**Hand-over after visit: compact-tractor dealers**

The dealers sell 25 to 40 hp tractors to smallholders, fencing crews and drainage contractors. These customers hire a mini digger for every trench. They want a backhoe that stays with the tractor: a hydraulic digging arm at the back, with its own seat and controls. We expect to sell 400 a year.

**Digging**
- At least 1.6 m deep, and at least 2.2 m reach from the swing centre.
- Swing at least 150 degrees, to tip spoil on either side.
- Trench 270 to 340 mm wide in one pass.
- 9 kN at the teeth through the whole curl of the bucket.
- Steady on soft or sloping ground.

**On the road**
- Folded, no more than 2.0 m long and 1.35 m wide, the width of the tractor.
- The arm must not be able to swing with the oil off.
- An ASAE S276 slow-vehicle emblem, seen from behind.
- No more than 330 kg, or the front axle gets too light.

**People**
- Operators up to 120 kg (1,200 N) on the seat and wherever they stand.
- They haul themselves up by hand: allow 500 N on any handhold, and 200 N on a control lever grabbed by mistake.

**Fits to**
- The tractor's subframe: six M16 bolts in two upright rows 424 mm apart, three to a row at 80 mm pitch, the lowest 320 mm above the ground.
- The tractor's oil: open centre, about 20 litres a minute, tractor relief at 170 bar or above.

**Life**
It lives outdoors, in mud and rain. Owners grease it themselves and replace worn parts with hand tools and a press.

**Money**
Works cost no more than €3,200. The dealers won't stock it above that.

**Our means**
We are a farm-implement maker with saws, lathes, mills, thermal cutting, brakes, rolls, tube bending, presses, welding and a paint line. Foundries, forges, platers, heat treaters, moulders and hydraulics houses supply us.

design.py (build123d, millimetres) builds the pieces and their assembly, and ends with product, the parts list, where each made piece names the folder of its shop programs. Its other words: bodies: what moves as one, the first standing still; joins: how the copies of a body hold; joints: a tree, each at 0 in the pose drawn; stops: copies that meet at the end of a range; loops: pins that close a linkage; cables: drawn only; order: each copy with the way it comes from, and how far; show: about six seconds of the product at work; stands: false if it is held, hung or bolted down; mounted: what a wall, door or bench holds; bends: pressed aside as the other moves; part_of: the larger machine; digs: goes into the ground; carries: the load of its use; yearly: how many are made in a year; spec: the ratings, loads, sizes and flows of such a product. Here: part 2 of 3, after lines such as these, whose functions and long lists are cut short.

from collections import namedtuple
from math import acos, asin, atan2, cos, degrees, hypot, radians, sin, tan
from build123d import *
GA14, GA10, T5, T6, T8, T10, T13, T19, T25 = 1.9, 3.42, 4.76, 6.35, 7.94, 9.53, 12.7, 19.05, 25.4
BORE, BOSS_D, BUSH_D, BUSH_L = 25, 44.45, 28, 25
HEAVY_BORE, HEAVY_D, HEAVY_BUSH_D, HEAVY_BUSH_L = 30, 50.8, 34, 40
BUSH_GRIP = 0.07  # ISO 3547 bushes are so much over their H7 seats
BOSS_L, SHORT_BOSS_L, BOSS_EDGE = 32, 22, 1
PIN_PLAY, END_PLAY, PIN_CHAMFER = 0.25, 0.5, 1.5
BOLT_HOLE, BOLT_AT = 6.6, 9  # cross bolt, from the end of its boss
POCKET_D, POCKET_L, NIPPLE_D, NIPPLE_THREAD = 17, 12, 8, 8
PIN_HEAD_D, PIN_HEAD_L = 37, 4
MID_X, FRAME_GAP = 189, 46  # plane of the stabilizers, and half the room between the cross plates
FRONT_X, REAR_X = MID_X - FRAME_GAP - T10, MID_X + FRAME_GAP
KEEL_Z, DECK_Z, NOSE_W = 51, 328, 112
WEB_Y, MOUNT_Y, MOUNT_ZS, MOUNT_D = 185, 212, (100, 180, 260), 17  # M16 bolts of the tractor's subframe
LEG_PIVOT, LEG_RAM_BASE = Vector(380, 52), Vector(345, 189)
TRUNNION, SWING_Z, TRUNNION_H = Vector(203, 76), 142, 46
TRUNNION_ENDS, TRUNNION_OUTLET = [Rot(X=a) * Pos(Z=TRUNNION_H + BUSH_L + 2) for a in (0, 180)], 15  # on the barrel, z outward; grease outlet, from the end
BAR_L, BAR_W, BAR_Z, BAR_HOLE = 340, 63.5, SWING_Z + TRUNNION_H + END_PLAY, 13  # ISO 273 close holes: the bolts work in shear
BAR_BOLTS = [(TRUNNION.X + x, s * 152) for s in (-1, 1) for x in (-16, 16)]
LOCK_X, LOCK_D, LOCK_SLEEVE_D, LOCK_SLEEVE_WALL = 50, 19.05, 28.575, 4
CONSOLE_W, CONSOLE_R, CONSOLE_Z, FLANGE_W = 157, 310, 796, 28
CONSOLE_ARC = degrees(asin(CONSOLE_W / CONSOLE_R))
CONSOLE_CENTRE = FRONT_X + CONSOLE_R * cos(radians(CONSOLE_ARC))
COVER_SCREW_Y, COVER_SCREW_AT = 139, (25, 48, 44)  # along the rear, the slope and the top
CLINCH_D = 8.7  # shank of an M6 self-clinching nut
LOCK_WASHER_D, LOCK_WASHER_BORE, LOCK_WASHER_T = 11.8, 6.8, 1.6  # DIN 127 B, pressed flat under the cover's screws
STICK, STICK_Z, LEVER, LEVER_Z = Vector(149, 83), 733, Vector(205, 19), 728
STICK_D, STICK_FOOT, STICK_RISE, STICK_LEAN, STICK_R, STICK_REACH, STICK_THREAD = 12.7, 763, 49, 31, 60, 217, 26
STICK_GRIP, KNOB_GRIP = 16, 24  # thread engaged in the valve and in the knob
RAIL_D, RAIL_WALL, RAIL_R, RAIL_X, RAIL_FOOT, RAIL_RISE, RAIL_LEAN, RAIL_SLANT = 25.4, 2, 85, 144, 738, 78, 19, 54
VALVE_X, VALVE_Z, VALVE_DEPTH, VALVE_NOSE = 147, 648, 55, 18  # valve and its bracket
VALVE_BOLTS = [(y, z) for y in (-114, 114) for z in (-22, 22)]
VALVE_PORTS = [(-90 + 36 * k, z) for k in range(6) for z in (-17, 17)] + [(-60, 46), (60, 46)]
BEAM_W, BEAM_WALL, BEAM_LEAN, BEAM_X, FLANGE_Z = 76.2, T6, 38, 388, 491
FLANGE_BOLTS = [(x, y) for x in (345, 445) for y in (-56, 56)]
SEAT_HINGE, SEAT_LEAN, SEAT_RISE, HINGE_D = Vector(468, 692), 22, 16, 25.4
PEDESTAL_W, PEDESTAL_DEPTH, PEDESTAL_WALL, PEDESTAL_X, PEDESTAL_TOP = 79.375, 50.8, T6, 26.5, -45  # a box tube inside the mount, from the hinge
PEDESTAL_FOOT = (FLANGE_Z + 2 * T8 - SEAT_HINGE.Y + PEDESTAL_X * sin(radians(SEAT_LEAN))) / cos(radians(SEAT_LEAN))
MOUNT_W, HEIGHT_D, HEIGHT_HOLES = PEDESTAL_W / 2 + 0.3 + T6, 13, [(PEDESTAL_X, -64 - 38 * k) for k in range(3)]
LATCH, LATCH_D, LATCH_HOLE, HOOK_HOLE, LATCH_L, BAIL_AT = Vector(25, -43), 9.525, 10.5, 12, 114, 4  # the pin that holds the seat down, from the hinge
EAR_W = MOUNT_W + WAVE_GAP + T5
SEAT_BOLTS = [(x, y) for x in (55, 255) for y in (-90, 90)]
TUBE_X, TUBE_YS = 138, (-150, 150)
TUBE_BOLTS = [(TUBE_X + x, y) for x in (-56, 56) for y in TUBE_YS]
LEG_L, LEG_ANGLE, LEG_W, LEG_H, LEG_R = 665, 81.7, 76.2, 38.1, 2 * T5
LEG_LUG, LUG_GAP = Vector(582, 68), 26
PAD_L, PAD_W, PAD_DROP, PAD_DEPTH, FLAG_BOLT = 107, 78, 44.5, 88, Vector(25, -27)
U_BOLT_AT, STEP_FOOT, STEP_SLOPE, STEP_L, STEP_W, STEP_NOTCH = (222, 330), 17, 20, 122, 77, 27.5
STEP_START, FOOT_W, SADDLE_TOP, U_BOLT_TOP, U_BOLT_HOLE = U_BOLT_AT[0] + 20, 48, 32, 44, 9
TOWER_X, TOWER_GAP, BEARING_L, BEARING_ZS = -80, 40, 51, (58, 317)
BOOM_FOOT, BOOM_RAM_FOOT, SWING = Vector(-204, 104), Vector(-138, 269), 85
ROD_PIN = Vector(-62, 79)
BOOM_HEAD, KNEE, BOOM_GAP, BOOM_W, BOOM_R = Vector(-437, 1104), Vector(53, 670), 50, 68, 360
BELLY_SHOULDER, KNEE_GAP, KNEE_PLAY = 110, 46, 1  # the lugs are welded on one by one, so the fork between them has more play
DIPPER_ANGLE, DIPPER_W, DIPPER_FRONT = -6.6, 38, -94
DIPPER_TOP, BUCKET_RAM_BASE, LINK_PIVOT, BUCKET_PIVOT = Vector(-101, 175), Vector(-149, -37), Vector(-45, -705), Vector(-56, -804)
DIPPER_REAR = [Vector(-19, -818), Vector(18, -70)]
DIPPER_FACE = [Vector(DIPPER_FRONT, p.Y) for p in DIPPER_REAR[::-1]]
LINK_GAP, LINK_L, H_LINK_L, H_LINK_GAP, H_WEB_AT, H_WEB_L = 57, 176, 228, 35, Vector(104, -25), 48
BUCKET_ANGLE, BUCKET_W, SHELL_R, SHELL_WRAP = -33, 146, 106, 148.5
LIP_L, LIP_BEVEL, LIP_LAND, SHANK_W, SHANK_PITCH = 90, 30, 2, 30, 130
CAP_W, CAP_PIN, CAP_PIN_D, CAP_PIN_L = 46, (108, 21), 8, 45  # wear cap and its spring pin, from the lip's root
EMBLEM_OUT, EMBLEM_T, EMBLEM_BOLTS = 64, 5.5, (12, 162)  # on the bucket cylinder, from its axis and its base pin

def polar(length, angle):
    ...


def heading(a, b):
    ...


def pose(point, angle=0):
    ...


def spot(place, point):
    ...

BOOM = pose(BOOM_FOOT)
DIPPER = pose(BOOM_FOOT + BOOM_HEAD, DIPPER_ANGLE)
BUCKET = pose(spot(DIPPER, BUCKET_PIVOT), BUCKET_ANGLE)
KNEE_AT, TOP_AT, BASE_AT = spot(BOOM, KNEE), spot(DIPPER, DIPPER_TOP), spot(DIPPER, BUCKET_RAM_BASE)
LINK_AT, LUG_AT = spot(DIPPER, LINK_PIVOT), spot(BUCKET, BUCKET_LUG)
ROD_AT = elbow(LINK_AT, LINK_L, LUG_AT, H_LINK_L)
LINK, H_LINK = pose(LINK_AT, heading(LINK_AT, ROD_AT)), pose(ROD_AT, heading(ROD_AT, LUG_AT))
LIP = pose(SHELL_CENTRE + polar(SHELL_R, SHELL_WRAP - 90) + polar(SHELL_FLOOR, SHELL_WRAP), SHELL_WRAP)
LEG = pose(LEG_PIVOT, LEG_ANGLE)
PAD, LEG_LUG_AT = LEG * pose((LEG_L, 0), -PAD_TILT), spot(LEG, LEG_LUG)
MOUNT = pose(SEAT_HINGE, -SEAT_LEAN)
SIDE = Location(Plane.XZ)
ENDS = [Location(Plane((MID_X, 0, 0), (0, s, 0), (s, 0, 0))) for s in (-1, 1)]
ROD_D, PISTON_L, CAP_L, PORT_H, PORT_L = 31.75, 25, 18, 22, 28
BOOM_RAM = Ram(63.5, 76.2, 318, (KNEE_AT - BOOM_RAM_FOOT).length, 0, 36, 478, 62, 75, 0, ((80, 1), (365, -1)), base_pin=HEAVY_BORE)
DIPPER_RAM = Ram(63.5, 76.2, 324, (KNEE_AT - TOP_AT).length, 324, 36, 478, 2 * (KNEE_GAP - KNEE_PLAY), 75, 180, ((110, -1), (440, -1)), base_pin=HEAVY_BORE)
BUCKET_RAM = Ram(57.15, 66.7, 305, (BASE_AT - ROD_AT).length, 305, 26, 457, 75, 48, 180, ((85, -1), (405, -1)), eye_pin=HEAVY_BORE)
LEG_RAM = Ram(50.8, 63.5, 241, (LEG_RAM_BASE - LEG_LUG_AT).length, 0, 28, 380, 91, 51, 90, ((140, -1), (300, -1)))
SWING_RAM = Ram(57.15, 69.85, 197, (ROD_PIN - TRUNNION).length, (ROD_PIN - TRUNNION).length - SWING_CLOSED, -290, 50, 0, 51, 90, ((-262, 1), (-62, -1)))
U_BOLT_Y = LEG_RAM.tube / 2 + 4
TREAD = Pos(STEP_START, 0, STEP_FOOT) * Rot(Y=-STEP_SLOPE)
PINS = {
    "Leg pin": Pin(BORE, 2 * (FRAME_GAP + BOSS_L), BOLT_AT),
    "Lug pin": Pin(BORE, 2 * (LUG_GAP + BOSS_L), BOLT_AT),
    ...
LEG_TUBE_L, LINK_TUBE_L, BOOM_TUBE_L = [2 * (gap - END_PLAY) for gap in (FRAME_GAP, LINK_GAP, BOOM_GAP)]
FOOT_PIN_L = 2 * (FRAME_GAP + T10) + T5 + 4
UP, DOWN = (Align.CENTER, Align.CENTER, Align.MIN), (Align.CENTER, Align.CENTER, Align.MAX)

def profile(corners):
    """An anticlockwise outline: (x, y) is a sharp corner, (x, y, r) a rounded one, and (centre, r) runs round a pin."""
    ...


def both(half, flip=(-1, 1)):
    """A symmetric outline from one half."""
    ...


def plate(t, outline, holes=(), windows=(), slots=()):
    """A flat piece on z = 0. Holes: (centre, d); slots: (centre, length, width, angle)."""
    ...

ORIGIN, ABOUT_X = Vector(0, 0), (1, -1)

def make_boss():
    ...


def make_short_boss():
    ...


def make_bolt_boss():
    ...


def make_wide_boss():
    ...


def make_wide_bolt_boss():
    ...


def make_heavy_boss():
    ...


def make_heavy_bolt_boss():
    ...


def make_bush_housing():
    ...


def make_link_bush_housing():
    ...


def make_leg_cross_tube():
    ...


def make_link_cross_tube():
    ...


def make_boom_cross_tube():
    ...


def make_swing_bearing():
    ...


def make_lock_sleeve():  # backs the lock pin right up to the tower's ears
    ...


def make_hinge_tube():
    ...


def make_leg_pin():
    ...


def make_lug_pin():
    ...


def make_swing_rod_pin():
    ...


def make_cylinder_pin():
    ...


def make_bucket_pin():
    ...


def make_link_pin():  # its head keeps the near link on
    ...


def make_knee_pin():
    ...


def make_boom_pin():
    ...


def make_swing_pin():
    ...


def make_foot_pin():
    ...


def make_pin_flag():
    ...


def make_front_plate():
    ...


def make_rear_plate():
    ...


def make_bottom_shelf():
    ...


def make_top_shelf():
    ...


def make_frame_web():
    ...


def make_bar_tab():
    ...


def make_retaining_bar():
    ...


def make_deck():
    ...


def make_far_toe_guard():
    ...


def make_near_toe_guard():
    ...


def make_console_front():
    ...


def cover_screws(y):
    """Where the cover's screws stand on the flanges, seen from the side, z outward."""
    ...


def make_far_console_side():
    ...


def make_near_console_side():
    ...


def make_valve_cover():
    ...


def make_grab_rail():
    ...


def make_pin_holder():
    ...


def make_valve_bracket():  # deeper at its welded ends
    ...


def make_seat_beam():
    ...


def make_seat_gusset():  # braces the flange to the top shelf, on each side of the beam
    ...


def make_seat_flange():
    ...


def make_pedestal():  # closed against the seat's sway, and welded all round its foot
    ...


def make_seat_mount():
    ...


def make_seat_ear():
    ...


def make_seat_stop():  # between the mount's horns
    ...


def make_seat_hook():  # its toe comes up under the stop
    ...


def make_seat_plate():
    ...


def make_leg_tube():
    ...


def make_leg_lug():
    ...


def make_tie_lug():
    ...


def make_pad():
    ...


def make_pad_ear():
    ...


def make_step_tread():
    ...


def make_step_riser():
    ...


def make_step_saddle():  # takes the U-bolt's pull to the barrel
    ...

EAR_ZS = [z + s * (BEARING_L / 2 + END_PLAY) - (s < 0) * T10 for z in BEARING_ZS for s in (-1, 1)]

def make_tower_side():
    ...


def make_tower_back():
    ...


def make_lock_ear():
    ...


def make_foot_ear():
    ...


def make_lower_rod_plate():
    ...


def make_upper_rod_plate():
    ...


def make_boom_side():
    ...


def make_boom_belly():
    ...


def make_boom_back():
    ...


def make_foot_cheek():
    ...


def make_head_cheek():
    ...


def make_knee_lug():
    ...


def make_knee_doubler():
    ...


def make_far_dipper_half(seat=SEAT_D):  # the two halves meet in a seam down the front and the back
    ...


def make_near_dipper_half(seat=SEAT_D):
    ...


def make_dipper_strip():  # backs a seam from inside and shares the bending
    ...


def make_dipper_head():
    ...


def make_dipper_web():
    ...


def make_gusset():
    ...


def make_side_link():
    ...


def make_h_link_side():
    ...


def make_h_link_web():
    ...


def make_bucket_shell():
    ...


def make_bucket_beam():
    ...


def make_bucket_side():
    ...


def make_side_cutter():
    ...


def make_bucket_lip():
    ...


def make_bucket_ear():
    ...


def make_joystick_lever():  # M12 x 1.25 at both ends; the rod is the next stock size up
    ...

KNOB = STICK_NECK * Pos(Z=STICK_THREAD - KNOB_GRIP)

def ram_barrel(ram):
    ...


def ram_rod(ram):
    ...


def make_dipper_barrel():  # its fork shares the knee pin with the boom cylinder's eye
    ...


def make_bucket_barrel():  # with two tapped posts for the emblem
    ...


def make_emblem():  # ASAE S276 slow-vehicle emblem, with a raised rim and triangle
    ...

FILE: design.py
def make_tooth_shank():  # the cross hole takes the roll pin of a wear cap
    outline = [(0, T13), (LIP_L - LIP_BEVEL, T13), (LIP_L, LIP_LAND), (100, LIP_LAND), (132, 14, 1), (132, 24, 1), (94, 42, 10), (0, 23, 3)]
    return Pos(Z=-SHANK_W / 2) * plate(SHANK_W, outline, [(CAP_PIN, CAP_PIN_D)])

def make_tooth_cap():  # slides over the shank's nose
    with BuildPart() as part:
        add(Pos(Z=-CAP_W / 2) * plate(CAP_W, [(100, -6), (152, 16, 1), (152, 20, 1), (100, 48)], [(CAP_PIN, CAP_PIN_D)]))
        add(Pos(Z=-SHANK_W / 2 - 0.3) * plate(SHANK_W + 0.6, [(96, 0.2), (133, 14), (133, 23.9), (94, 42.3)]), mode=Mode.SUBTRACT)
    return part.part


def make_valve_body():
    top = STICK_Z - VALVE_Z
    with BuildPart() as part:
        Box(VALVE_DEPTH, 202, 120, align=(Align.MIN, Align.CENTER, Align.CENTER))
        Box(40, 250, 70, align=(Align.MIN, Align.CENTER, Align.CENTER))
        with Locations(*[(VALVE_DEPTH / 2, y, -60) for y, z in VALVE_PORTS[:12:2]]):  # caps of the centring springs
            Cylinder(14, 35, align=DOWN)
        with Locations(*[Plane.YZ.offset(VALVE_DEPTH) * Pos(p) for p in VALVE_PORTS]):
            Cylinder(7, VALVE_NOSE, align=UP)
        with Locations(*[Plane.YZ * Pos(p) for p in VALVE_BOLTS]):
            Hole(4.5)
        for s in (-1, 1):
            with Locations((STICK.X - VALVE_X, s * STICK.Y, top)):
                with Locations((0, 0, 6)):
                    Cylinder(30, top - 40, align=DOWN)
                Sphere(15.1, mode=Mode.SUBTRACT)
            with Locations((LEVER.X - VALVE_X, s * LEVER.Y, LEVER_Z - VALVE_Z)):
                with Locations((0, 0, 8)):
                    Box(30, 32, 34, align=DOWN)
                Cylinder(10.1, 20.2, rotation=(90, 0, 0), mode=Mode.SUBTRACT)
    return part.part


def make_joystick_head():
    top = STICK_FOOT + STICK_GRIP - STICK_Z
    with BuildPart() as part:
        with BuildSketch(Plane.XZ):  # the boot's folds
            Polygon((0, 0), (8, 0), (8, 18), (30, 18), (33, 22), (27, 26), (31, 30), (24, 34), (27, 38), (20, 41), (20, top), (0, top), align=None)
        revolve(axis=Axis.Z)
        Sphere(15.05, mode=Mode.SUBTRACT)
        with Locations((0, 0, top)):
            Hole(6, 18)
    return part.part


def make_joystick_fulcrum():
    with BuildPart() as part:
        Sphere(15)
    return part.part


def make_stabilizer_lever():
    with BuildPart() as part:
        Cylinder(10, 20, rotation=(90, 0, 0))
        with BuildSketch(Plane.XZ):
            add(profile([(0, 0), (4, 0), (4, 95), (7, 95), (9.5, 145, 5), (0, 145)]))
        revolve(axis=Axis.Z)
    return part.part


def make_knob():
    with BuildPart() as part:
        with BuildSketch(Plane.XZ):
            add(profile([(0, 0), (8.5, 0), (18, 66, 14), (0, 66)]))
        revolve(axis=Axis.Z)
        Cylinder(6, STICK_THREAD, align=UP, mode=Mode.SUBTRACT)
    return part.part


def make_lock_pin():
    with BuildPart() as part:
        Cylinder(LOCK_D / 2, 108, align=DOWN)
        chamfer(part.edges().group_by(Axis.Z)[0], 3)
        Cylinder(14, 4, align=UP)
        Cylinder(LOCK_D / 2, 22, align=UP)
        with BuildLine(Plane((0, 0, 14), (0, 1, 0), (cos(radians(15)), 0, sin(radians(15))))):
            FilletPolyline((0, 0), (24, 0), (46, 36), (-46, 36), (-24, 0), (-1, 0), radius=12)
        with BuildSketch(Plane((0, 0, 14), z_dir=(0, 1, 0))):
            Circle(3)
        sweep()
    return part.part


def make_seat_pin():
    with BuildPart() as part:
        Cylinder(LATCH_D / 2, LATCH_L, align=DOWN)
        chamfer(part.edges().group_by(Axis.Z)[0], 2)
        Cylinder(7, 2 * BAIL_AT, align=UP)
        with Locations(Plane.YZ * Pos(0, BAIL_AT)):
            Hole(1.6)
    return part.part


def make_seat_pin_bail():  # hinged in the pin's head; its eye springs over the tip
    x, tip = -10.5, 6 - LATCH_L
    with BuildPart() as part:
        with BuildLine():
            FilletPolyline((9, 0, BAIL_AT), (x, 0, BAIL_AT), (x, -78, BAIL_AT), (x, -78, tip), (x, -24, tip), (-6.3, -10, tip), (-6.3, 0, tip), radius=3)
            CenterArc((0, 0, tip), 6.3, 180, -285)
        with BuildSketch(Plane.YZ.offset(9)):
            with Locations((0, BAIL_AT)):
                Circle(1.5)
        sweep()
    return part.part


def make_seat():  # from the hinge's x and the seat plate's top
    back = Plane((318, 0, 3), (0, -1, 0), (-cos(radians(5)), 0, sin(radians(5))))
    with BuildPart() as part:
        with BuildSketch(Plane.XY.offset(3)):
            add(profile(both([(14, -232, 70), (362, -232, 24)], ABOUT_X)))
        extrude(amount=62)
        fillet(part.edges().group_by(Axis.Z)[-1], 19)
        with BuildPart():
            with BuildSketch(back):
                add(profile(both([(231, 3, 24), (231, 112, 60), (166, 357, 62)])))
            extrude(amount=-50)
            fillet(faces().sort_by(Axis.X)[0].edges(), 24)
        with BuildSketch(Plane.XZ):  # the cove between cushion and back
            add(profile([(265, 40), (340, 40), (340, 135), (330, 135), (323, 65, 48), (265, 64.5)]))
        extrude(amount=195, both=True)
        for s in (-1, 1):  # bolsters
            with BuildPart():
                with BuildSketch(Plane.XZ.offset(s * 206)):
                    add(profile([(150, 25, 16), (355, 25, 16), (355, 200, 16), (305, 85, 110)]))
                extrude(amount=24, both=True)
                fillet(edges().filter_by(Axis.Y, reverse=True), 15)
        with BuildSketch(Plane.XY.offset(65)):
            add(profile(both([(67, -72, 30), (94, -160, 18), (272, -160, 30), (228, -48, 18), (280, -30, 16)], ABOUT_X)))
        extrude(amount=-12, taper=40, mode=Mode.SUBTRACT)
        with BuildSketch(back):
            add(profile(both([(72, 148, 18), (152, 196, 18), (124, 298, 18)])))
        extrude(amount=-12, taper=40, mode=Mode.SUBTRACT)
        with Locations((303, 0, 60)):  # drain
            Hole(7, 60)
        with Locations(*SEAT_BOLTS):
            Cylinder(14, 4, align=UP)
            Hole(4, 14)
    return part.part


def make_document_tube():
    with BuildPart() as part:
        with BuildSketch(Plane.XZ.offset(-175)):
            with Locations((0, -50)):
                Circle(41)
        extrude(amount=355)
        with BuildSketch(Plane.XZ.offset(180)):
            with Locations((0, -50)):
                Circle(46)
        extrude(amount=65)
        fillet(part.edges().group_by(Axis.Y)[0], 7)
        with BuildSketch(Plane.XZ.offset(188)):  # grips of the cap
            with Locations((0, -50)), PolarLocations(48, 8):
                Circle(4.5)
        extrude(amount=57, mode=Mode.SUBTRACT)
        with Locations(*[(0, y, 0) for y in TUBE_YS]):
            Box(132, 30, 6, align=DOWN)
            Box(50, 30, 25, align=DOWN)
        with Locations(*[(x - TUBE_X, y) for x, y in TUBE_BOLTS]):
            Hole(BOLT_HOLE / 2, 8)
    return part.part


def make_u_bolt():
    with BuildPart() as part:
        with BuildLine(Plane.YZ):
            Line((-U_BOLT_Y, U_BOLT_TOP), (-U_BOLT_Y, 0))
            ThreePointArc((-U_BOLT_Y, 0), (0, -U_BOLT_Y), (U_BOLT_Y, 0))
            Line((U_BOLT_Y, 0), (U_BOLT_Y, U_BOLT_TOP))
        with BuildSketch(Plane.XY.offset(U_BOLT_TOP)):
            with Locations((0, -U_BOLT_Y)):
                Circle(4)
        sweep()
    return part.part


HEXAGONS = {6: (10, 4, 5.2, 7), 8: (13, 5.3, 6.8, 9.2), 12: (18, 7.5, 10.8, 14.4)}  # across flats, bolt head, nut, lock nut with its collar


def bolt(d, length):
    with BuildPart() as part:
        with BuildSketch():
            RegularPolygon(HEXAGONS[d][0] / 2, 6, major_radius=False)
        extrude(amount=HEXAGONS[d][1])
        Cylinder(d / 2, length, align=DOWN)
    return part.part


def nut(d, thin=0):
    flats, _, high, collar = HEXAGONS[d]
    with BuildPart() as part:
        with BuildSketch():
            RegularPolygon(flats / 2, 6, major_radius=False)
        extrude(amount=thin or high)
        Cylinder(0.46 * flats, thin or collar, align=UP)
        Hole(d / 2)
    return part.part


def ring(d, bore, length):
    with BuildPart() as part:
        Cylinder(d / 2, length, align=UP)
        Hole(bore / 2)
    return part.part


def make_lock_washer():
    with BuildPart() as part:
        add(ring(LOCK_WASHER_D, LOCK_WASHER_BORE, LOCK_WASHER_T))
        with Locations(Pos(LOCK_WASHER_D / 2, 0, LOCK_WASHER_T / 2) * Rot(X=30)):  # the slanting split
            Box(LOCK_WASHER_D / 2, 0.4, 4 * LOCK_WASHER_T, mode=Mode.SUBTRACT)
    return part.part


def make_clinch_nut():
    with BuildPart() as part:
        Cylinder(5.5, 4, align=UP)
        Cylinder(CLINCH_D / 2, 0.9, align=DOWN)
        Hole(3)
    return part.part


def make_grease_nipple():
    with BuildPart() as part:
        with BuildSketch():
            RegularPolygon(4.5, 6, major_radius=False, rotation=30)
        extrude(amount=3)
        with BuildSketch(Plane.XZ):
            Polygon((0, -5.5), (NIPPLE_D / 2, -5.5), (NIPPLE_D / 2, 0), (3, 3), (2.45, 4.4), (2.45, 5.8), (3.25, 6.8), (3.25, 7.9), (1.6, 10.5), (0, 10.5), align=None)
        revolve(axis=Axis.Z)
    return part.part


# ---- Where everything stands
def pair(place, gap, t):
    """Two plates, a gap to each side of the plane: the one toward +z first."""
    return [place * Pos(Z=gap), place * Pos(Z=-gap - t)]


def ram_places(view, ram, base, eye):
    barrel = view * pose(base, heading(base, eye))
    return barrel, barrel * Pos(X=ram.span)


def bush_places(places, tube, bush):
    return [p * Pos(Z=z) for p in places for z in (BOSS_EDGE, tube - BOSS_EDGE - bush)]


FLIP = Rot(X=180)
CROSS, FRONTWARD = Location(Plane.YZ), [Pos(), FLIP]  # FRONTWARD turns z to the front on the near and the far side
BOOM_RAM_AT, DIPPER_RAM_AT = ram_places(SIDE, BOOM_RAM, KNEE_AT, BOOM_RAM_FOOT), ram_places(SIDE, DIPPER_RAM, KNEE_AT, TOP_AT)
BUCKET_RAM_AT = ram_places(SIDE, BUCKET_RAM, BASE_AT, ROD_AT)
LEG_RAMS_AT = [ram_places(end, LEG_RAM, LEG_RAM_BASE, LEG_LUG_AT) for end in ENDS]
LEG_BARRELS = [barrel * front * FLIP for (barrel, _), front in zip(LEG_RAMS_AT, FRONTWARD)]  # ports to the rear

SWING_RAMS_AT = [ram_places(Pos(Z=SWING_Z), SWING_RAM, Vector(TRUNNION.X, s * TRUNNION.Y), Vector(ROD_PIN.X, s * ROD_PIN.Y)) for s in (-1, 1)]
STEPS = [barrel * Rot(X=-90) for barrel, _ in LEG_RAMS_AT]
FLAGS = [end * PAD * Rot(Z=heading(ORIGIN, FLAG_BOLT)) * front * Pos(Z=FRAME_GAP + T10) for end, front in zip(ENDS, FRONTWARD)]
EMBLEM = BUCKET_RAM_AT[0] * Location(Plane((EMBLEM_BOLTS[0], -EMBLEM_OUT, 0), (0, 0, 1), (0, -1, 0)))
SEAT_PLATE, VALVE = Pos(SEAT_HINGE.X, 0, SEAT_HINGE.Y + SEAT_RISE), Pos(VALVE_X, 0, VALVE_Z)
STICKS = [Pos(STICK.X, s * STICK.Y, STICK_FOOT) for s in (-1, 1)]
LEG_TUBES = [end * LEG * Pos(x, 0, END_PLAY - FRAME_GAP) for end in ENDS for x in (0, LEG_L)]
LINK_TUBES = [SIDE * Pos(p) * Pos(Z=END_PLAY - LINK_GAP) for p in (LINK_AT, BUCKET.position, LUG_AT)]
BOOM_TUBES = [SIDE * Pos(p) * Pos(Z=END_PLAY - BOOM_GAP) for p in (BOOM_FOOT, DIPPER.position)]
BEARINGS = [Pos(Z=z - BEARING_L / 2) for z in BEARING_ZS]

HOUSINGS = [Pos(TRUNNION.X, s * TRUNNION.Y, KEEL_Z + T13) for s in (-1, 1)]
TEETH = [SIDE * BUCKET * LIP * Pos(Z=k * SHANK_PITCH) for k in (1, 0, -1)]
LINK_HOUSINGS = pair(SIDE * Pos(ROD_AT), LINK_GAP - END_PLAY - BOSS_L, BOSS_L)
COVER_SCREWS = [SIDE * p for s in (1, -1) for p in cover_screws(s * COVER_SCREW_Y)]
HINGE = SIDE * Pos(SEAT_HINGE)
HEIGHT_BOLTS = [SIDE * MOUNT * Pos(p) for p in HEIGHT_HOLES[:2]]
SEAT_PIN = HINGE * pose(LATCH, 10) * Pos(Z=EAR_W)

# Each pivot: its pin; its middle, with z toward the nipple and x toward the cross bolt's head; the body and the two plates that carry its bosses
Pivot = namedtuple("Pivot", "pin place body plates")
PIVOTS = [
    *[Pivot("Leg pin", end * pose(p, 90) * front, "frame", ("Front plate-1", "Rear plate-1")) for end, front in zip(ENDS, FRONTWARD) for p in (LEG_PIVOT, LEG_RAM_BASE)],
    Pivot("Lug pin", ENDS[0] * LEG * pose(LEG_LUG, 180), "near leg", ("Leg lug-1", "Leg lug-2")),
    Pivot("Lug pin", ENDS[1] * LEG * pose(LEG_LUG, 180) * FLIP, "far leg", ("Leg lug-4", "Leg lug-3")),
    *[Pivot("Swing rod pin", Pos(ROD_PIN.X, s * ROD_PIN.Y, SWING_Z), "tower", ("Upper rod plate-1", "Lower rod plate-1")) for s in (-1, 1)],
    Pivot("Cylinder pin", SIDE * pose(BOOM_RAM_FOOT, 90), "tower", ("Tower side-1", "Tower side-2")),
    *[Pivot("Cylinder pin", SIDE * DIPPER * pose(p, a), "dipper", ("Dipper head-1", "Dipper head-2")) for p, a in ((DIPPER_TOP, -20), (BUCKET_RAM_BASE, 0))],
    *[Pivot("Bucket pin", SIDE * pose(p, a), "bucket", ("Bucket ear-1", "Bucket ear-2")) for p, a in ((BUCKET.position, 90), (LUG_AT, 0))],
    *[Pivot("Link pin", SIDE * pose(p, 0), "side links", ("Side link-1", "Side link-2")) for p in (LINK_AT, ROD_AT)],
    Pivot("Knee pin", SIDE * pose(KNEE_AT, 45) * Pos(Z=(SHORT_BOSS_L - BOSS_L) / 2), "boom", ("Knee doubler-1", "Knee doubler-2")),
    *[Pivot("Boom pin", SIDE * pose(p, 90), "boom", (f"{cheek}-1", f"{cheek}-2")) for p, cheek in ((BOOM_FOOT, "Foot cheek"), (DIPPER.position, "Head cheek"))],
    Pivot("Swing pin", Pos(Z=BEARING_ZS[0]) * Rot(Z=90) * FLIP, "tower", ("Foot ear-1", "Lower rod plate-1")),
    Pivot("Swing pin", Pos(Z=BEARING_ZS[1]) * Rot(Z=90), "tower", ("Lock ear-2", "Lock ear-1")),
]
HEAVY = [p for p in PIVOTS if p.pin in ("Boom pin", "Swing pin")]


def kinds(p):
    """A pivot's boss, bolt boss, pin, nipple, cross bolt and nut."""
    size = "Heavy " if p in HEAVY else "Wide " if PINS[p.pin].bore == HEAVY_BORE else ""
    boss, bolt_boss = [(size + name).capitalize() for name in ("boss", "bolt boss")]
    return ["Short boss" if p.pin == "Knee pin" else boss, bolt_boss, p.pin, "Nipple", "Heavy cross bolt" if p in HEAVY else "Cross bolt", "Nut M6"]


def having(kind):
    return [p for p in PIVOTS if kind in kinds(p)]


def bolt_end(p, up=0):
    return p.place * Pos(Z=up - PINS[p.pin].length / 2)


def nipple_end(p, up=0):
    return p.place * Pos(Z=up + PINS[p.pin].length / 2)


def bolt_boss_place(p):
    return bolt_end(p) if PINS[p.pin].bolt_at == BOLT_AT else bolt_end(p, BOSS_L) * FLIP


def cross_bolt_place(p, side):
    return bolt_end(p, PINS[p.pin].bolt_at) * Rot(Y=90 * side) * Pos(Z=(HEAVY_D if p in HEAVY else BOSS_D) / 2)


def copies(piece, places):
    return [place * piece for place in places]


def pins(name, piece):
    return [bolt_end(p) * piece for p in having(name)]


if __name__ == "__main__":
    assembly = Compound(children=[
        Pos(Z=KEEL_Z) * make_bottom_shelf(),  # Bottom shelf-1
        Pos(Z=DECK_Z - T13) * make_top_shelf(),  # Top shelf-1
        Pos(X=FRONT_X) * CROSS * make_front_plate(),  # Front plate-1
        Pos(X=REAR_X) * CROSS * make_rear_plate(),  # Rear plate-1
        *copies(make_frame_web(), pair(Pos(X=MID_X) * SIDE, WEB_Y, T6)),  # Frame web
        *copies(make_bar_tab(), [Pos(TRUNNION.X, 0, BAR_Z - T13) * Rot(Z=a) for a in (180, 0)]),  # Bar tab
        *copies(make_swing_bearing(), BEARINGS),  # Swing bearing
        *copies(make_bush_housing(), HOUSINGS),  # Bush housing
        Pos(LOCK_X, 0, BEARING_ZS[1] - BEARING_L / 2) * make_lock_sleeve(),  # Lock sleeve-1
        *copies(make_deck(), [Pos(Z=DECK_Z + T6) * FLIP, Pos(Z=DECK_Z)]),  # Deck
        Pos(Z=DECK_Z + T6) * make_near_toe_guard(),  # Near toe guard-1
        Pos(Z=DECK_Z + T6) * make_far_toe_guard(),  # Far toe guard-1
        Pos(CONSOLE_CENTRE, 0, DECK_Z) * Rot(Z=180 - CONSOLE_ARC) * make_console_front(),  # Console front-1
        Pos(Y=-CONSOLE_W) * SIDE * make_near_console_side(),  # Near console side-1
        Pos(Y=CONSOLE_W) * SIDE * make_far_console_side(),  # Far console side-1
        Pos(RAIL_X, 0, RAIL_FOOT) * make_grab_rail(),  # Grab rail-1
        Pos(165, -CONSOLE_W, 490) * Rot(Z=-90) * make_pin_holder(),  # Pin holder-1
        VALVE * Pos(X=-T10) * CROSS * make_valve_bracket(),  # Valve bracket-1
        SIDE * pose(Vector(BEAM_X, FLANGE_Z) - polar((FLANGE_Z - DECK_Z) / 2 / cos(radians(BEAM_LEAN)), 90 - BEAM_LEAN), 90 - BEAM_LEAN) * make_seat_beam(),  # Seat beam-1
        *copies(make_seat_gusset(), pair(SIDE, BEAM_W / 2, T6)),  # Seat gusset
        *copies(make_seat_flange(), [Pos(Z=FLANGE_Z), Pos(Z=FLANGE_Z + T8)]),  # Seat flange
        Pos(TRUNNION.X, 0, BAR_Z) * make_retaining_bar(),  # Retaining bar-1
        Pos() * make_valve_cover(),  # Valve cover-1
        SIDE * MOUNT * pose((PEDESTAL_X, PEDESTAL_FOOT), 90) * make_pedestal(),  # Pedestal-1
        SIDE * MOUNT * make_seat_mount(),  # Seat mount-1
        HINGE * Pos(Z=-MOUNT_W) * make_hinge_tube(),  # Hinge tube-1
        SEAT_PLATE * Pos(Z=-T10) * make_seat_stop(),  # Seat stop-1
        HINGE * Pos(Z=-T10 / 2) * make_seat_hook(),  # Seat hook-1
        *copies(make_seat_ear(), pair(HINGE, EAR_W - T5, T5)),  # Seat ear
        SEAT_PLATE * make_seat_plate(),  # Seat plate-1
        *copies(make_leg_tube(), [end * LEG for end in ENDS]),  # Leg tube
        *copies(make_leg_cross_tube(), LEG_TUBES),  # Leg cross tube
        *copies(make_leg_lug(), [p for end in ENDS for p in pair(end * LEG, LUG_GAP, T10)]),  # Leg lug
        *copies(make_tie_lug(), [end * LEG * front * Pos(445, T6 / 2, -LEG_W / 2) * Rot(X=-90) * Pos(Z=-T6) for end, front in zip(ENDS, FRONTWARD)]),  # Tie lug
        *copies(make_pad(), [end * PAD * Rot(Z=-90) for end in ENDS]),  # Pad
        *copies(make_pad_ear(), [p for end in ENDS for p in pair(end * PAD, FRAME_GAP, T10)]),  # Pad ear
        *copies(make_foot_pin(), [p * Pos(Z=T5 - FOOT_PIN_L) for p in FLAGS]),  # Foot pin
        *copies(make_pin_flag(), FLAGS),  # Pin flag
        *copies(make_step_tread(), [p * TREAD for p in STEPS]),  # Step tread
        *copies(make_step_riser(), STEPS),  # Step riser
        *copies(make_step_saddle(), [p * Pos(X=x - T19 / 2) * CROSS for p in STEPS for x in U_BOLT_AT]),  # Step saddle
        Pos(X=TOWER_X) * CROSS * make_tower_back(),  # Tower back-1
        *copies(make_tower_side(), pair(SIDE, TOWER_GAP, T10)),  # Tower side
        Pos(Z=EAR_ZS[0]) * make_foot_ear(),  # Foot ear-1
        Pos(Z=EAR_ZS[1]) * make_lower_rod_plate(),  # Lower rod plate-1
        Pos(Z=SWING_Z + LUG_GAP) * make_upper_rod_plate(),  # Upper rod plate-1
        *copies(make_lock_ear(), [Pos(Z=z) for z in EAR_ZS[2:]]),  # Lock ear
        *copies(make_boom_cross_tube(), BOOM_TUBES),  # Boom cross tube
        *copies(make_boom_side(), pair(SIDE * BOOM, BOOM_GAP, T5)),  # Boom side
        SIDE * BOOM * make_boom_belly(),  # Boom belly-1
        SIDE * BOOM * make_boom_back(),  # Boom back-1
        *copies(make_foot_cheek(), pair(SIDE * BOOM, BOOM_GAP + T5, T10)),  # Foot cheek
        *copies(make_head_cheek(), pair(SIDE * BOOM, BOOM_GAP + T5, T10)),  # Head cheek
        *copies(make_knee_lug(), pair(SIDE * BOOM, KNEE_GAP, T6)),  # Knee lug
        *copies(make_knee_doubler(), pair(SIDE * BOOM, KNEE_GAP + T6, T6)),  # Knee doubler
        SIDE * DIPPER * Pos(Z=DIPPER_W) * make_near_dipper_half(),  # Near dipper half-1
        SIDE * DIPPER * Pos(Z=-DIPPER_W) * make_far_dipper_half(),  # Far dipper half-1
        *copies(make_dipper_strip(), [SIDE * DIPPER * pose(a, heading(a, b)) * side * Pos(Y=T5) * Rot(X=-90) for (a, b), side in zip((DIPPER_FACE, DIPPER_REAR[::-1]), FRONTWARD)]),  # Dipper strip
        *copies(make_dipper_head(), pair(SIDE * DIPPER, DIPPER_W, T6)),  # Dipper head
        SIDE * DIPPER * make_dipper_web(),  # Dipper web-1
        *copies(make_gusset(), [SIDE * DIPPER * pose(p, a) * turn * Pos(0, T5 / 2, DIPPER_W + T6) * Rot(X=90) for p, a in ((DIPPER_TOP, 247), (BUCKET_RAM_BASE, 92)) for turn in FRONTWARD]),  # Gusset
        *copies(make_link_cross_tube(), LINK_TUBES),  # Link cross tube
        *copies(make_link_bush_housing(), LINK_HOUSINGS),  # Link bush housing
        *copies(make_side_link(), pair(SIDE * LINK, LINK_GAP, T10)),  # Side link
        *copies(make_h_link_side(), pair(SIDE * H_LINK, H_LINK_GAP, T10)),  # H link side
        SIDE * H_LINK * Pos(H_WEB_AT) * Rot(X=-90) * make_h_link_web(),  # H link web-1
        SIDE * BUCKET * make_bucket_shell(),  # Bucket shell-1
        SIDE * BUCKET * make_bucket_beam(),  # Bucket beam-1
        *copies(make_bucket_side(), pair(SIDE * BUCKET, BUCKET_W - T5, T5)),  # Bucket side
        *copies(make_side_cutter(), pair(SIDE * BUCKET, BUCKET_W, T8)),  # Side cutter
        SIDE * BUCKET * LIP * Rot(X=-90) * make_bucket_lip(),  # Bucket lip-1
        *copies(make_bucket_ear(), pair(SIDE * BUCKET, LINK_GAP, T10)),  # Bucket ear
        *copies(make_tooth_shank(), TEETH),  # Tooth shank
        *copies(make_tooth_cap(), TEETH),  # Tooth cap
        *copies(ring(CAP_PIN_D, 5, CAP_PIN_L), [p * Pos(*CAP_PIN, -CAP_PIN_L / 2) for p in TEETH]),  # Cap pin
        *copies(make_boss(), [nipple_end(p, -BOSS_L) for p in having("Boss")]),  # Boss
        *copies(make_wide_boss(), [nipple_end(p, -BOSS_L) for p in having("Wide boss")]),  # Wide boss
        *copies(make_heavy_boss(), [nipple_end(p, -BOSS_L) for p in HEAVY]),  # Heavy boss
        *copies(make_short_boss(), [nipple_end(p, -SHORT_BOSS_L) for p in having("Short boss")]),  # Short boss
        *copies(make_bolt_boss(), map(bolt_boss_place, having("Bolt boss"))),  # Bolt boss
        *copies(make_wide_bolt_boss(), map(bolt_boss_place, having("Wide bolt boss"))),  # Wide bolt boss
        *copies(make_heavy_bolt_boss(), map(bolt_boss_place, HEAVY)),  # Heavy bolt boss
        *pins("Leg pin", make_leg_pin()),  # Leg pin
        *pins("Lug pin", make_lug_pin()),  # Lug pin
        *pins("Swing rod pin", make_swing_rod_pin()),  # Swing rod pin
        *pins("Cylinder pin", make_cylinder_pin()),  # Cylinder pin
        *pins("Bucket pin", make_bucket_pin()),  # Bucket pin
        *pins("Link pin", make_link_pin()),  # Link pin
        *pins("Knee pin", make_knee_pin()),  # Knee pin
        *pins("Boom pin", make_boom_pin()),  # Boom pin
        *pins("Swing pin", make_swing_pin()),  # Swing pin
        *copies(make_joystick_lever(), STICKS),  # Joystick lever
        BOOM_RAM_AT[0] * ram_barrel(BOOM_RAM),  # Boom barrel-1
        BOOM_RAM_AT[1] * ram_rod(BOOM_RAM),  # Boom rod-1
        DIPPER_RAM_AT[0] * make_dipper_barrel(),  # Dipper barrel-1
        DIPPER_RAM_AT[1] * ram_rod(DIPPER_RAM),  # Dipper rod-1
        BUCKET_RAM_AT[0] * make_bucket_barrel(),  # Bucket barrel-1
        BUCKET_RAM_AT[1] * ram_rod(BUCKET_RAM),  # Bucket rod-1

        *copies(ram_barrel(LEG_RAM), LEG_BARRELS),  # Stabilizer barrel
        *copies(ram_rod(LEG_RAM), [rod for _, rod in LEG_RAMS_AT]),  # Stabilizer rod
        *copies(ram_barrel(SWING_RAM), [barrel for barrel, _ in SWING_RAMS_AT]),  # Swing barrel
        *copies(ram_rod(SWING_RAM), [rod for _, rod in SWING_RAMS_AT]),  # Swing rod
        VALVE * make_valve_body(),  # Valve body-1
        *copies(make_joystick_head(), [p * Pos(Z=STICK_Z - STICK_FOOT) for p in STICKS]),  # Joystick head
        *copies(make_joystick_fulcrum(), [p * Pos(Z=STICK_Z - STICK_FOOT) for p in STICKS]),  # Joystick fulcrum
        *copies(make_stabilizer_lever(), [Pos(LEVER.X, s * LEVER.Y, LEVER_Z) for s in (-1, 1)]),  # Stabilizer lever

        *copies(make_knob(), [p * KNOB for p in STICKS]),  # Knob
        *copies(nut(12, thin=6), [p * Pos(Z=STICK_GRIP) for p in STICKS]),  # Jam nut
        SEAT_PLATE * Pos(Z=T6) * make_seat(),  # Seat-1
        SEAT_PLATE * Pos(X=TUBE_X) * make_document_tube(),  # Document tube-1
        EMBLEM * make_emblem(),  # Emblem-1
        Pos(LOCK_X, 0, EAR_ZS[3] + T10) * make_lock_pin(),  # Lock pin-1
        SEAT_PIN * make_seat_pin(),  # Seat pin-1
        SEAT_PIN * make_seat_pin_bail(),  # Seat pin bail-1
        *copies(make_u_bolt(), [p * Pos(X=x) for p in STEPS for x in U_BOLT_AT]),  # U-bolt
        *copies(ring(BUSH_D + BUSH_GRIP, BORE, BUSH_L), bush_places(LEG_TUBES, LEG_TUBE_L, BUSH_L)),  # Bush
        *copies(ring(BUSH_D + BUSH_GRIP, BORE, BUSH_L), [p * Pos(Z=z) for z in ((BOSS_L - BUSH_L) / 2, BAR_Z - KEEL_Z - T13) for p in HOUSINGS]),  # Bush
        *copies(ring(HEAVY_BUSH_D + BUSH_GRIP, HEAVY_BORE, BUSH_L), bush_places(LINK_TUBES, LINK_TUBE_L, BUSH_L) + [p * Pos(Z=(BOSS_L - BUSH_L) / 2) for p in LINK_HOUSINGS]),  # Link bush
        *copies(ring(HEAVY_BUSH_D + BUSH_GRIP, HEAVY_BORE, HEAVY_BUSH_L), bush_places(BOOM_TUBES, BOOM_TUBE_L, HEAVY_BUSH_L) + [Pos(Z=z - HEAVY_BUSH_L / 2) for z in BEARING_ZS]),  # Heavy bush
        *copies(make_grease_nipple(), [nipple_end(p, PIN_HEAD_L * (p.pin == "Link pin") - POCKET_L) for p in PIVOTS] + [p * Pos(Z=T5 - POCKET_L) for p in FLAGS] + [barrel * end for barrel, _ in SWING_RAMS_AT for end in TRUNNION_ENDS]),  # Nipple
        *copies(bolt(6, 55), [cross_bolt_place(p, 1) for p in having("Cross bolt")]),  # Cross bolt
        *copies(bolt(6, 60), [cross_bolt_place(p, 1) for p in HEAVY]),  # Heavy cross bolt
        *copies(bolt(6, 25), [p * Pos(FLAG_BOLT.length, 0, T5) for p in FLAGS]),  # Flag bolt
        *copies(nut(6), [cross_bolt_place(p, -1) for p in PIVOTS] + [p * Pos(FLAG_BOLT.length, 0, -T10) * FLIP for p in FLAGS]),  # Nut M6
        *copies(make_lock_washer(), [p * Pos(Z=GA14) for p in COVER_SCREWS]),  # Lock washer
        *copies(bolt(6, 12), [p * Pos(Z=GA14 + LOCK_WASHER_T) for p in COVER_SCREWS]),  # Screw M6
        *copies(bolt(6, 12), [SEAT_PLATE * Pos(x, y, -6) * FLIP for x, y in TUBE_BOLTS] + [EMBLEM * Pos(0, EMBLEM_BOLTS[0] - x, EMBLEM_T) for x in EMBLEM_BOLTS]),  # Screw M6
        *copies(make_clinch_nut(), [p * FLIP * Pos(Z=GA10) for p in COVER_SCREWS]),  # Clinch nut
        *copies(bolt(8, 50), [VALVE * Pos(X=40) * CROSS * Pos(p) for p in VALVE_BOLTS]),  # Valve bolt
        *copies(bolt(8, 30), [Pos(x, y, FLANGE_Z + 2 * T8) for x, y in FLANGE_BOLTS]),  # Pedestal bolt
        *copies(bolt(8, 16), [SEAT_PLATE * Pos(x, y, -1.6) * FLIP for x, y in SEAT_BOLTS]),  # Seat bolt
        *copies(ring(16, 8.4, 1.6), [SEAT_PLATE * Pos(x, y, -1.6) for x, y in SEAT_BOLTS]),  # Washer
        *copies(nut(8), [p * Pos(x, s * U_BOLT_Y, SADDLE_TOP) for p in STEPS for x in U_BOLT_AT for s in (-1, 1)] + [Pos(x, y, FLANGE_Z) * FLIP for x, y in FLANGE_BOLTS]),  # Nut M8
        *copies(bolt(12, 55), [Pos(x, y, BAR_Z + T25) for x, y in BAR_BOLTS]),  # Bar bolt
        *copies(bolt(12, 110), [p * Pos(Z=MOUNT_W) for p in HEIGHT_BOLTS]),  # Height bolt
        HINGE * Pos(Z=EAR_W) * bolt(12, 120),  # Hinge bolt-1
        *copies(ring(24, 13, 0.5), pair(HINGE, MOUNT_W, 0.5)),  # Wave washer
        *copies(nut(12), [Pos(x, y, BAR_Z - T13) * FLIP for x, y in BAR_BOLTS] + [p * FLIP * Pos(Z=MOUNT_W) for p in HEIGHT_BOLTS] + [HINGE * FLIP * Pos(Z=EAR_W)]),  # Nut M12
    ])


# ---- The product
def n(name, *numbers):
    return [f"{name}-{k}" for k in numbers]


def upto(name, last, first=1):
    return n(name, *range(first, last + 1))


def put(names, way=None, reach=300):
    return {"put": [names] if isinstance(names, str) else names, **({"from": list(way), "travel": reach} if way else {})}


def axis(place, local=(0, 0, 1)):
    return tuple(spot(place, local) - place.position)


def fittings(p):
    """The copies of a pivot, as in kinds."""
    return [f"{kind}-{having(kind).index(p) + 1}" for kind in kinds(p)]


def pinned(*numbers):
    """The steps that fit these pivots' pins."""
    steps = []
    for p in [PIVOTS[k - 1] for k in numbers]:
        pin, nipple, screw, locknut = fittings(p)[2:]
        steps += [put(pin, axis(p.place), 200), put(nipple, axis(p.place), 30), put(screw, axis(p.place, (1, 0, 0)), 60), put(locknut, axis(p.place, (-1, 0, 0)), 15)]
    return steps


def bosses(body):
    return [(boss, axis(p.place, (0, 0, way)), [plate]) for p in PIVOTS if p.body == body
            for boss, way, plate in zip(fittings(p), (1, -1 if PINS[p.pin].bolt_at == BOLT_AT else 1), p.plates)]


REAR, FRONT, FAR, NEAR, ABOVE, BELOW = (1, 0, 0), (-1, 0, 0), (0, 1, 0), (0, -1, 0), (0, 0, 1), (0, 0, -1)
SIDES = [(1, NEAR), (2, FAR)]
CROSS_PLATES, DIPPER_HALVES = ["Front plate-1", "Rear plate-1"], ["Near dipper half-1", "Far dipper half-1"]

# MIG weldments: each copy, the way it comes into the jig, and what it is welded to.
# Their bush seats are bored after welding; the frame's before the console goes on, while it still fits the mill
WELDMENTS = {
    "frame": [
        ("Bottom shelf-1", None, []),
        *[(c, ABOVE, ["Bottom shelf-1"]) for c in ("Swing bearing-1", *n("Bush housing", 1, 2), "Front plate-1")],
        *[(f"Frame web-{k}", REAR, ["Bottom shelf-1", "Front plate-1"]) for k in (1, 2)],
        *[(f"Bar tab-{k}", REAR, [f"Frame web-{k}"]) for k in (1, 2)],
        ("Rear plate-1", REAR, ["Bottom shelf-1", *n("Frame web", 1, 2)]),
        ("Top shelf-1", ABOVE, CROSS_PLATES),
        *[(c, ABOVE, ["Top shelf-1"]) for c in ("Swing bearing-2", "Lock sleeve-1", "Seat beam-1")],
        *bosses("frame"),
        *[(f"Seat gusset-{k}", way, ["Top shelf-1", "Seat beam-1"]) for k, way in SIDES],
        ("Seat flange-1", ABOVE, ["Seat beam-1", *n("Seat gusset", 1, 2)]),
        *[(f"Deck-{k}", way, ["Top shelf-1", *CROSS_PLATES]) for k, way in SIDES],
        ("Console front-1", ABOVE, ["Top shelf-1"]),
        ("Near console side-1", NEAR, ["Console front-1", "Deck-1"]),
        ("Valve bracket-1", FAR, ["Near console side-1"]),
        ("Far console side-1", FAR, ["Console front-1", "Deck-2", "Valve bracket-1"]),
        ("Grab rail-1", ABOVE, ["Near console side-1", "Far console side-1"]),
        ("Pin holder-1", NEAR, ["Near console side-1"]),
        ("Near toe guard-1", NEAR, ["Near console side-1", "Deck-1"]),
        ("Far toe guard-1", FAR, ["Far console side-1", "Deck-2"]),
    ],
    "tower": [
        ("Tower back-1", None, []),
        *[(c, REAR, ["Tower back-1"]) for c in ("Lower rod plate-1", "Upper rod plate-1", "Lock ear-1", "Lock ear-2", "Foot ear-1")],
        *[(f"Tower side-{k}", FRONT, ["Tower back-1"]) for k in (1, 2)],
        ("Boom cross tube-1", NEAR, n("Tower side", 1, 2)),
        *bosses("tower"),
    ],
    "boom": [
        ("Boom belly-1", None, []),
        *[(f"Boom side-{k}", way, ["Boom belly-1"]) for k, way in SIDES],
        ("Boom back-1", REAR, n("Boom side", 1, 2)),
        *[(f"{cheek} cheek-{k}", way, [f"Boom side-{k}"]) for cheek in ("Foot", "Head") for k, way in SIDES],
        *[(f"Knee lug-{k}", REAR, ["Boom back-1"]) for k in (1, 2)],
        *[(f"Knee doubler-{k}", way, [f"Knee lug-{k}"]) for k, way in SIDES],
        *bosses("boom"),
    ],
    "dipper": [
        (DIPPER_HALVES[0], None, []),
        *[(c, FAR, DIPPER_HALVES[:1]) for c in n("Dipper strip", 1, 2)],
        (DIPPER_HALVES[1], FAR, [DIPPER_HALVES[0], *n("Dipper strip", 1, 2)]),
        *[(c, NEAR, DIPPER_HALVES) for c in n("Link cross tube", 1, 2)],
        *[(f"Dipper head-{k}", way, [DIPPER_HALVES[k - 1]]) for k, way in SIDES],
        ("Boom cross tube-2", NEAR, n("Dipper head", 1, 2)),
        ("Dipper web-1", FRONT, n("Dipper head", 1, 2)),
        *bosses("dipper"),
        *[(f"Gusset-{k + i}", way, [f"Dipper head-{k}"]) for i in (0, 2) for k, way in SIDES],
    ],
    "bucket": [
        ("Bucket shell-1", None, []),
        ("Bucket beam-1", axis(SIDE * BUCKET, (0, -1, 0)), ["Bucket shell-1"]),
        *[(f"Bucket ear-{k}", way, ["Bucket shell-1", "Bucket beam-1"]) for k, way in SIDES],
        *bosses("bucket"),
        *[(f"Bucket side-{k}", way, ["Bucket shell-1"]) for k, way in SIDES],
        ("Bucket lip-1", axis(SIDE * BUCKET * LIP, REAR), ["Bucket shell-1"]),
        *[(f"Side cutter-{k}", way, [f"Bucket side-{k}", "Bucket lip-1", "Bucket beam-1"]) for k, way in SIDES],
        *[(c, axis(SIDE * BUCKET * LIP, REAR), ["Bucket lip-1"]) for c in upto("Tooth shank", 3)],
    ],
    "H link": [
        ("H link web-1", None, []),
        *[(f"H link side-{k}", way, ["H link web-1"]) for k, way in SIDES],
        ("Link cross tube-3", NEAR, n("H link side", 1, 2)),
        *[(f"Link bush housing-{k}", way, [f"H link side-{k}"]) for k, way in SIDES],
    ],
    "near link": [("Side link-1", None, []), *bosses("side links")[::2]],
    "far link": [("Side link-2", None, []), *bosses("side links")[1::2]],
    "pedestal": [("Seat flange-2", None, []), ("Pedestal-1", ABOVE, ["Seat flange-2"])],
    "mount": [("Seat mount-1", None, []), *[(c, ABOVE, ["Seat mount-1"]) for c in ("Hinge tube-1", "Seat stop-1")]],
    "seat": [("Seat plate-1", None, []), *[(c, BELOW, ["Seat plate-1"]) for c in ("Seat hook-1", *n("Seat ear", 1, 2))]],
}
for k, side, end, step in zip((1, 2), ("near", "far"), ENDS, STEPS):
    WELDMENTS |= {
        f"{side} leg": [
            (f"Leg tube-{k}", None, []),
            *[(c, FRONT, [f"Leg tube-{k}"]) for c in n("Leg cross tube", 2 * k - 1, 2 * k)],
            *[(c, axis(end * LEG, FAR), [f"Leg tube-{k}"]) for c in n("Leg lug", 2 * k - 1, 2 * k)],
            (f"Tie lug-{k}", REAR, [f"Leg tube-{k}"]),
            *bosses(f"{side} leg"),
        ],
        f"{side} pad": [(f"Pad-{k}", None, []), *[(c, axis(end * PAD, FAR), [f"Pad-{k}"]) for c in n("Pad ear", 2 * k - 1, 2 * k)]],
        f"{side} foot pin": [(f"Foot pin-{k}", None, []), (f"Pin flag-{k}", FRONT, [f"Foot pin-{k}"])],
        f"{side} step": [(f"Step tread-{k}", None, []), (f"Step riser-{k}", axis(step, BELOW), [f"Step tread-{k}"]),
                         (f"Step saddle-{2 * k - 1}", axis(step), [f"Step tread-{k}"]), (f"Step saddle-{2 * k}", axis(step, FAR), [f"Step riser-{k}"])],
    }

# Pressed in after welding, boring and painting: each weldment's bush, its housing, and the way it goes in
BUSHES = {
    "near leg": [(f"Bush-{k}", f"Leg cross tube-{(k + 1) // 2}", REAR if k % 2 else FRONT) for k in (1, 2, 3, 4)],
    "far leg": [(f"Bush-{k}", f"Leg cross tube-{(k + 1) // 2}", FRONT if k % 2 else REAR) for k in (5, 6, 7, 8)],
    "dipper": [(f"Link bush-{k}", f"Link cross tube-{(k + 1) // 2}", FAR if k % 2 else NEAR) for k in (1, 2, 3, 4)] + [("Heavy bush-3", "Boom cross tube-2", FAR), ("Heavy bush-4", "Boom cross tube-2", NEAR)],
    "H link": [("Link bush-5", "Link cross tube-3", FAR), ("Link bush-6", "Link cross tube-3", NEAR), *[(f"Link bush-{k + 6}", f"Link bush housing-{k}", way) for k, way in SIDES]],
    "frame": [("Bush-9", "Bush housing-1", ABOVE), ("Bush-10", "Bush housing-2", ABOVE), ("Heavy bush-5", "Swing bearing-1", BELOW), ("Heavy bush-6", "Swing bearing-2", ABOVE)],
    "tower": [("Heavy bush-1", "Boom cross tube-1", FAR), ("Heavy bush-2", "Boom cross tube-1", NEAR)],
    "bar": [(c, "Retaining bar-1", ABOVE) for c in n("Bush", 11, 12)],
}
WELDMENTS["bar"] = [("Retaining bar-1", None, [])]
CLINCHED = {"Near console side-1": upto("Clinch nut", 3), "Far console side-1": upto("Clinch nut", 6, 4)}  # pressed in before welding
CAPS = upto("Tooth cap", 3) + upto("Cap pin", 3)  # fitted after painting


def built(name):
    """The steps that weld and bush a weldment."""
    steps = []
    for c, way, _ in WELDMENTS[name]:
        if c in CLINCHED:
            steps += [{"group": c.lower(), "steps": [put(c), *[put(x, axis(p, BELOW), 30) for x, p in zip(CLINCHED[c], COVER_SCREWS)]]}, put("@" + c.lower(), way)]
        else:
            steps += [put(c, way, BOSS_L + 2 if "boss" in c.lower() else 300)]
    return steps + [put(c, way, 50) for c, _, way in BUSHES.get(name, [])]


def aside(name, way, reach=300, more=()):
    return [{"group": name, "steps": built(name) + list(more)}, put("@" + name, way, reach)]


def members(*names):
    return [row[0] for name in names for row in WELDMENTS.get(name, []) + BUSHES.get(name, [])] + [c for p in PIVOTS if p.body in names for c in fittings(p)[2:]]


def ram_of(name, k=1):
    return [f"{name} barrel-{k}", f"{name} rod-{k}"]


def hinge(name, on, place, reach=None, **more):
    return {"name": name, "type": "hinge", "on": on, "moves": name, "at": place.position, "axis": axis(place), **({"range": reach} if reach else {}), **more}


# Each cylinder: its bodies' name, its copies, its sizes and places, the body at its base and the body at its rod
RAMS = [
    ("boom", ram_of("Boom"), BOOM_RAM, BOOM_RAM_AT, "boom", "tower"),
    ("dipper", ram_of("Dipper"), DIPPER_RAM, DIPPER_RAM_AT, "boom", "dipper"),
    ("bucket", ram_of("Bucket"), BUCKET_RAM, BUCKET_RAM_AT, "dipper", "side links"),
    *[(f"{side} leg", ram_of("Stabilizer", k + 1), LEG_RAM, LEG_RAMS_AT[k], "frame", f"{side} leg") for k, side in enumerate(("near", "far"))],
    *[(f"{side} swing", ram_of("Swing", k + 1), SWING_RAM, SWING_RAMS_AT[k], "frame", "tower") for k, side in enumerate(("near", "far"))],
]
PAD_TRAVEL = 120

S355, S235, RED, BLACK, ZINC = "structural steel S355", "mild steel S235", "#b3241c paint", "black paint", "zinc steel"
MADE = [
    (S355, RED, "Bottom shelf, Top shelf, Front plate, Rear plate, Frame web, Bar tab, Swing bearing, Lock sleeve, Bush housing, Deck, Seat beam, Retaining bar, Leg tube, Leg cross tube, Leg lug, Tie lug, Pad ear, "
                "Tower back, Tower side, Foot ear, Lower rod plate, Upper rod plate, Lock ear, Boom cross tube, Boom side, Boom belly, Boom back, Foot cheek, Head cheek, Knee lug, Knee doubler, "
                "Near dipper half, Far dipper half, Dipper strip, Dipper head, Dipper web, Gusset, Link cross tube, Link bush housing, Side link, H link side, H link web, Bucket shell, Bucket beam, Bucket side, Bucket ear, "
                "Boss, Bolt boss, Wide boss, Wide bolt boss, Short boss, Heavy boss, Heavy bolt boss, Seat plate, Seat mount, Seat hook, Seat stop, Step tread, Step saddle, Seat gusset"),
    (S235, RED, "Near toe guard, Far toe guard, Console front, Near console side, Far console side, Grab rail, Pin holder, Valve bracket, Seat flange, Valve cover, Pedestal, "
                "Hinge tube, Seat ear, Pad, Step riser"),
    ("wear steel 450 HB", RED, "Bucket lip, Side cutter"),
    ("alloy steel 42CrMo4", ZINC, ", ".join([*PINS, "Joystick lever"])),
    (S355, ZINC, "Foot pin, Pin flag"),
]
# The knobs, and the screws that have no lock nut, go in with threadlocker; only their threads are listed
STANDARD = {"Cross bolt": "ISO4017 M6x55", "Heavy cross bolt": "ISO4017 M6x60", "Flag bolt": "ISO4017 M6x25", "Screw M6": "ISO4017 M6x12", "Valve bolt": "ISO4017 M8x50",
            "Pedestal bolt": "ISO4017 M8x30", "Seat bolt": "ISO4017 M8x16", "Bar bolt": "ISO4017 M12x55", "Height bolt": "ISO4017 M12x110", "Hinge bolt": "ISO4017 M12x120",
            "Washer": "ISO7089 M8", "Wave washer": "DIN137 M12", "Nut M6": "ISO7040 M6", "Nut M8": "ISO7040 M8", "Nut M12": "ISO7040 M12", "Jam nut": "ISO4035 M12x1.25"}
FLAKE = "zinc flake steel"  # ISO 10683, 480 h of salt spray: the fasteners stand in the weather
WIRE_PIN = "wire lock pin 3/8 x 4-1/2 inch"
VALVE_NAME = "six-spool monoblock directional valve, open centre, 40 l/min, relief 155 bar, port reliefs, swing restrictors, with two joysticks and two levers, spring centred"


def thread(d, pitch, place, length, male=False):
    return {"male": male, "d": d, "pitch": pitch, "from": place.position, "to": spot(place, (0, 0, -length))}


def unit(name, material, finish, threads=(), **more):
    return {"bought": name, "material": material, "finish": finish, **({"threads": list(threads)} if threads else {}), **more}

def ram_pieces(name, ram, **more):
    sold = f"hydraulic cylinder {ram.bore:g}/{ROD_D:g} x {ram.stroke}, {'base pin' if ram.base_w else 'cushioned, grease-drilled trunnions'} {ram.base_pin} mm, rod pin {ram.eye_pin} mm, 210 bar"
    return {f"{name} barrel": unit(sold, "steel", BLACK, **more), f"{name} rod": unit(sold, "steel, hard chromed", "chrome")}


order = built("frame")
for k in (1, 2):
    order += [{"put": ram_of("Swing", k), "path": [[0, 0, 30], [600, 0, 0]]}]
order += [{"group": "bar", "steps": built("bar")}, {"put": ["@bar"], "path": [[0, 0, 30], [400, 0, 0]]},
          {"put": upto("Bar bolt", 4), "path": [[0, 0, 57], [400, 0, 0]]}, put(upto("Nut M12", 4), BELOW, 20),
          put(n("Nipple", len(PIVOTS) + 3, len(PIVOTS) + 5), ABOVE, 30), put(n("Nipple", len(PIVOTS) + 4, len(PIVOTS) + 6), BELOW, 30),
          *aside("tower", FRONT), *pinned(19, 20, 7, 8)]
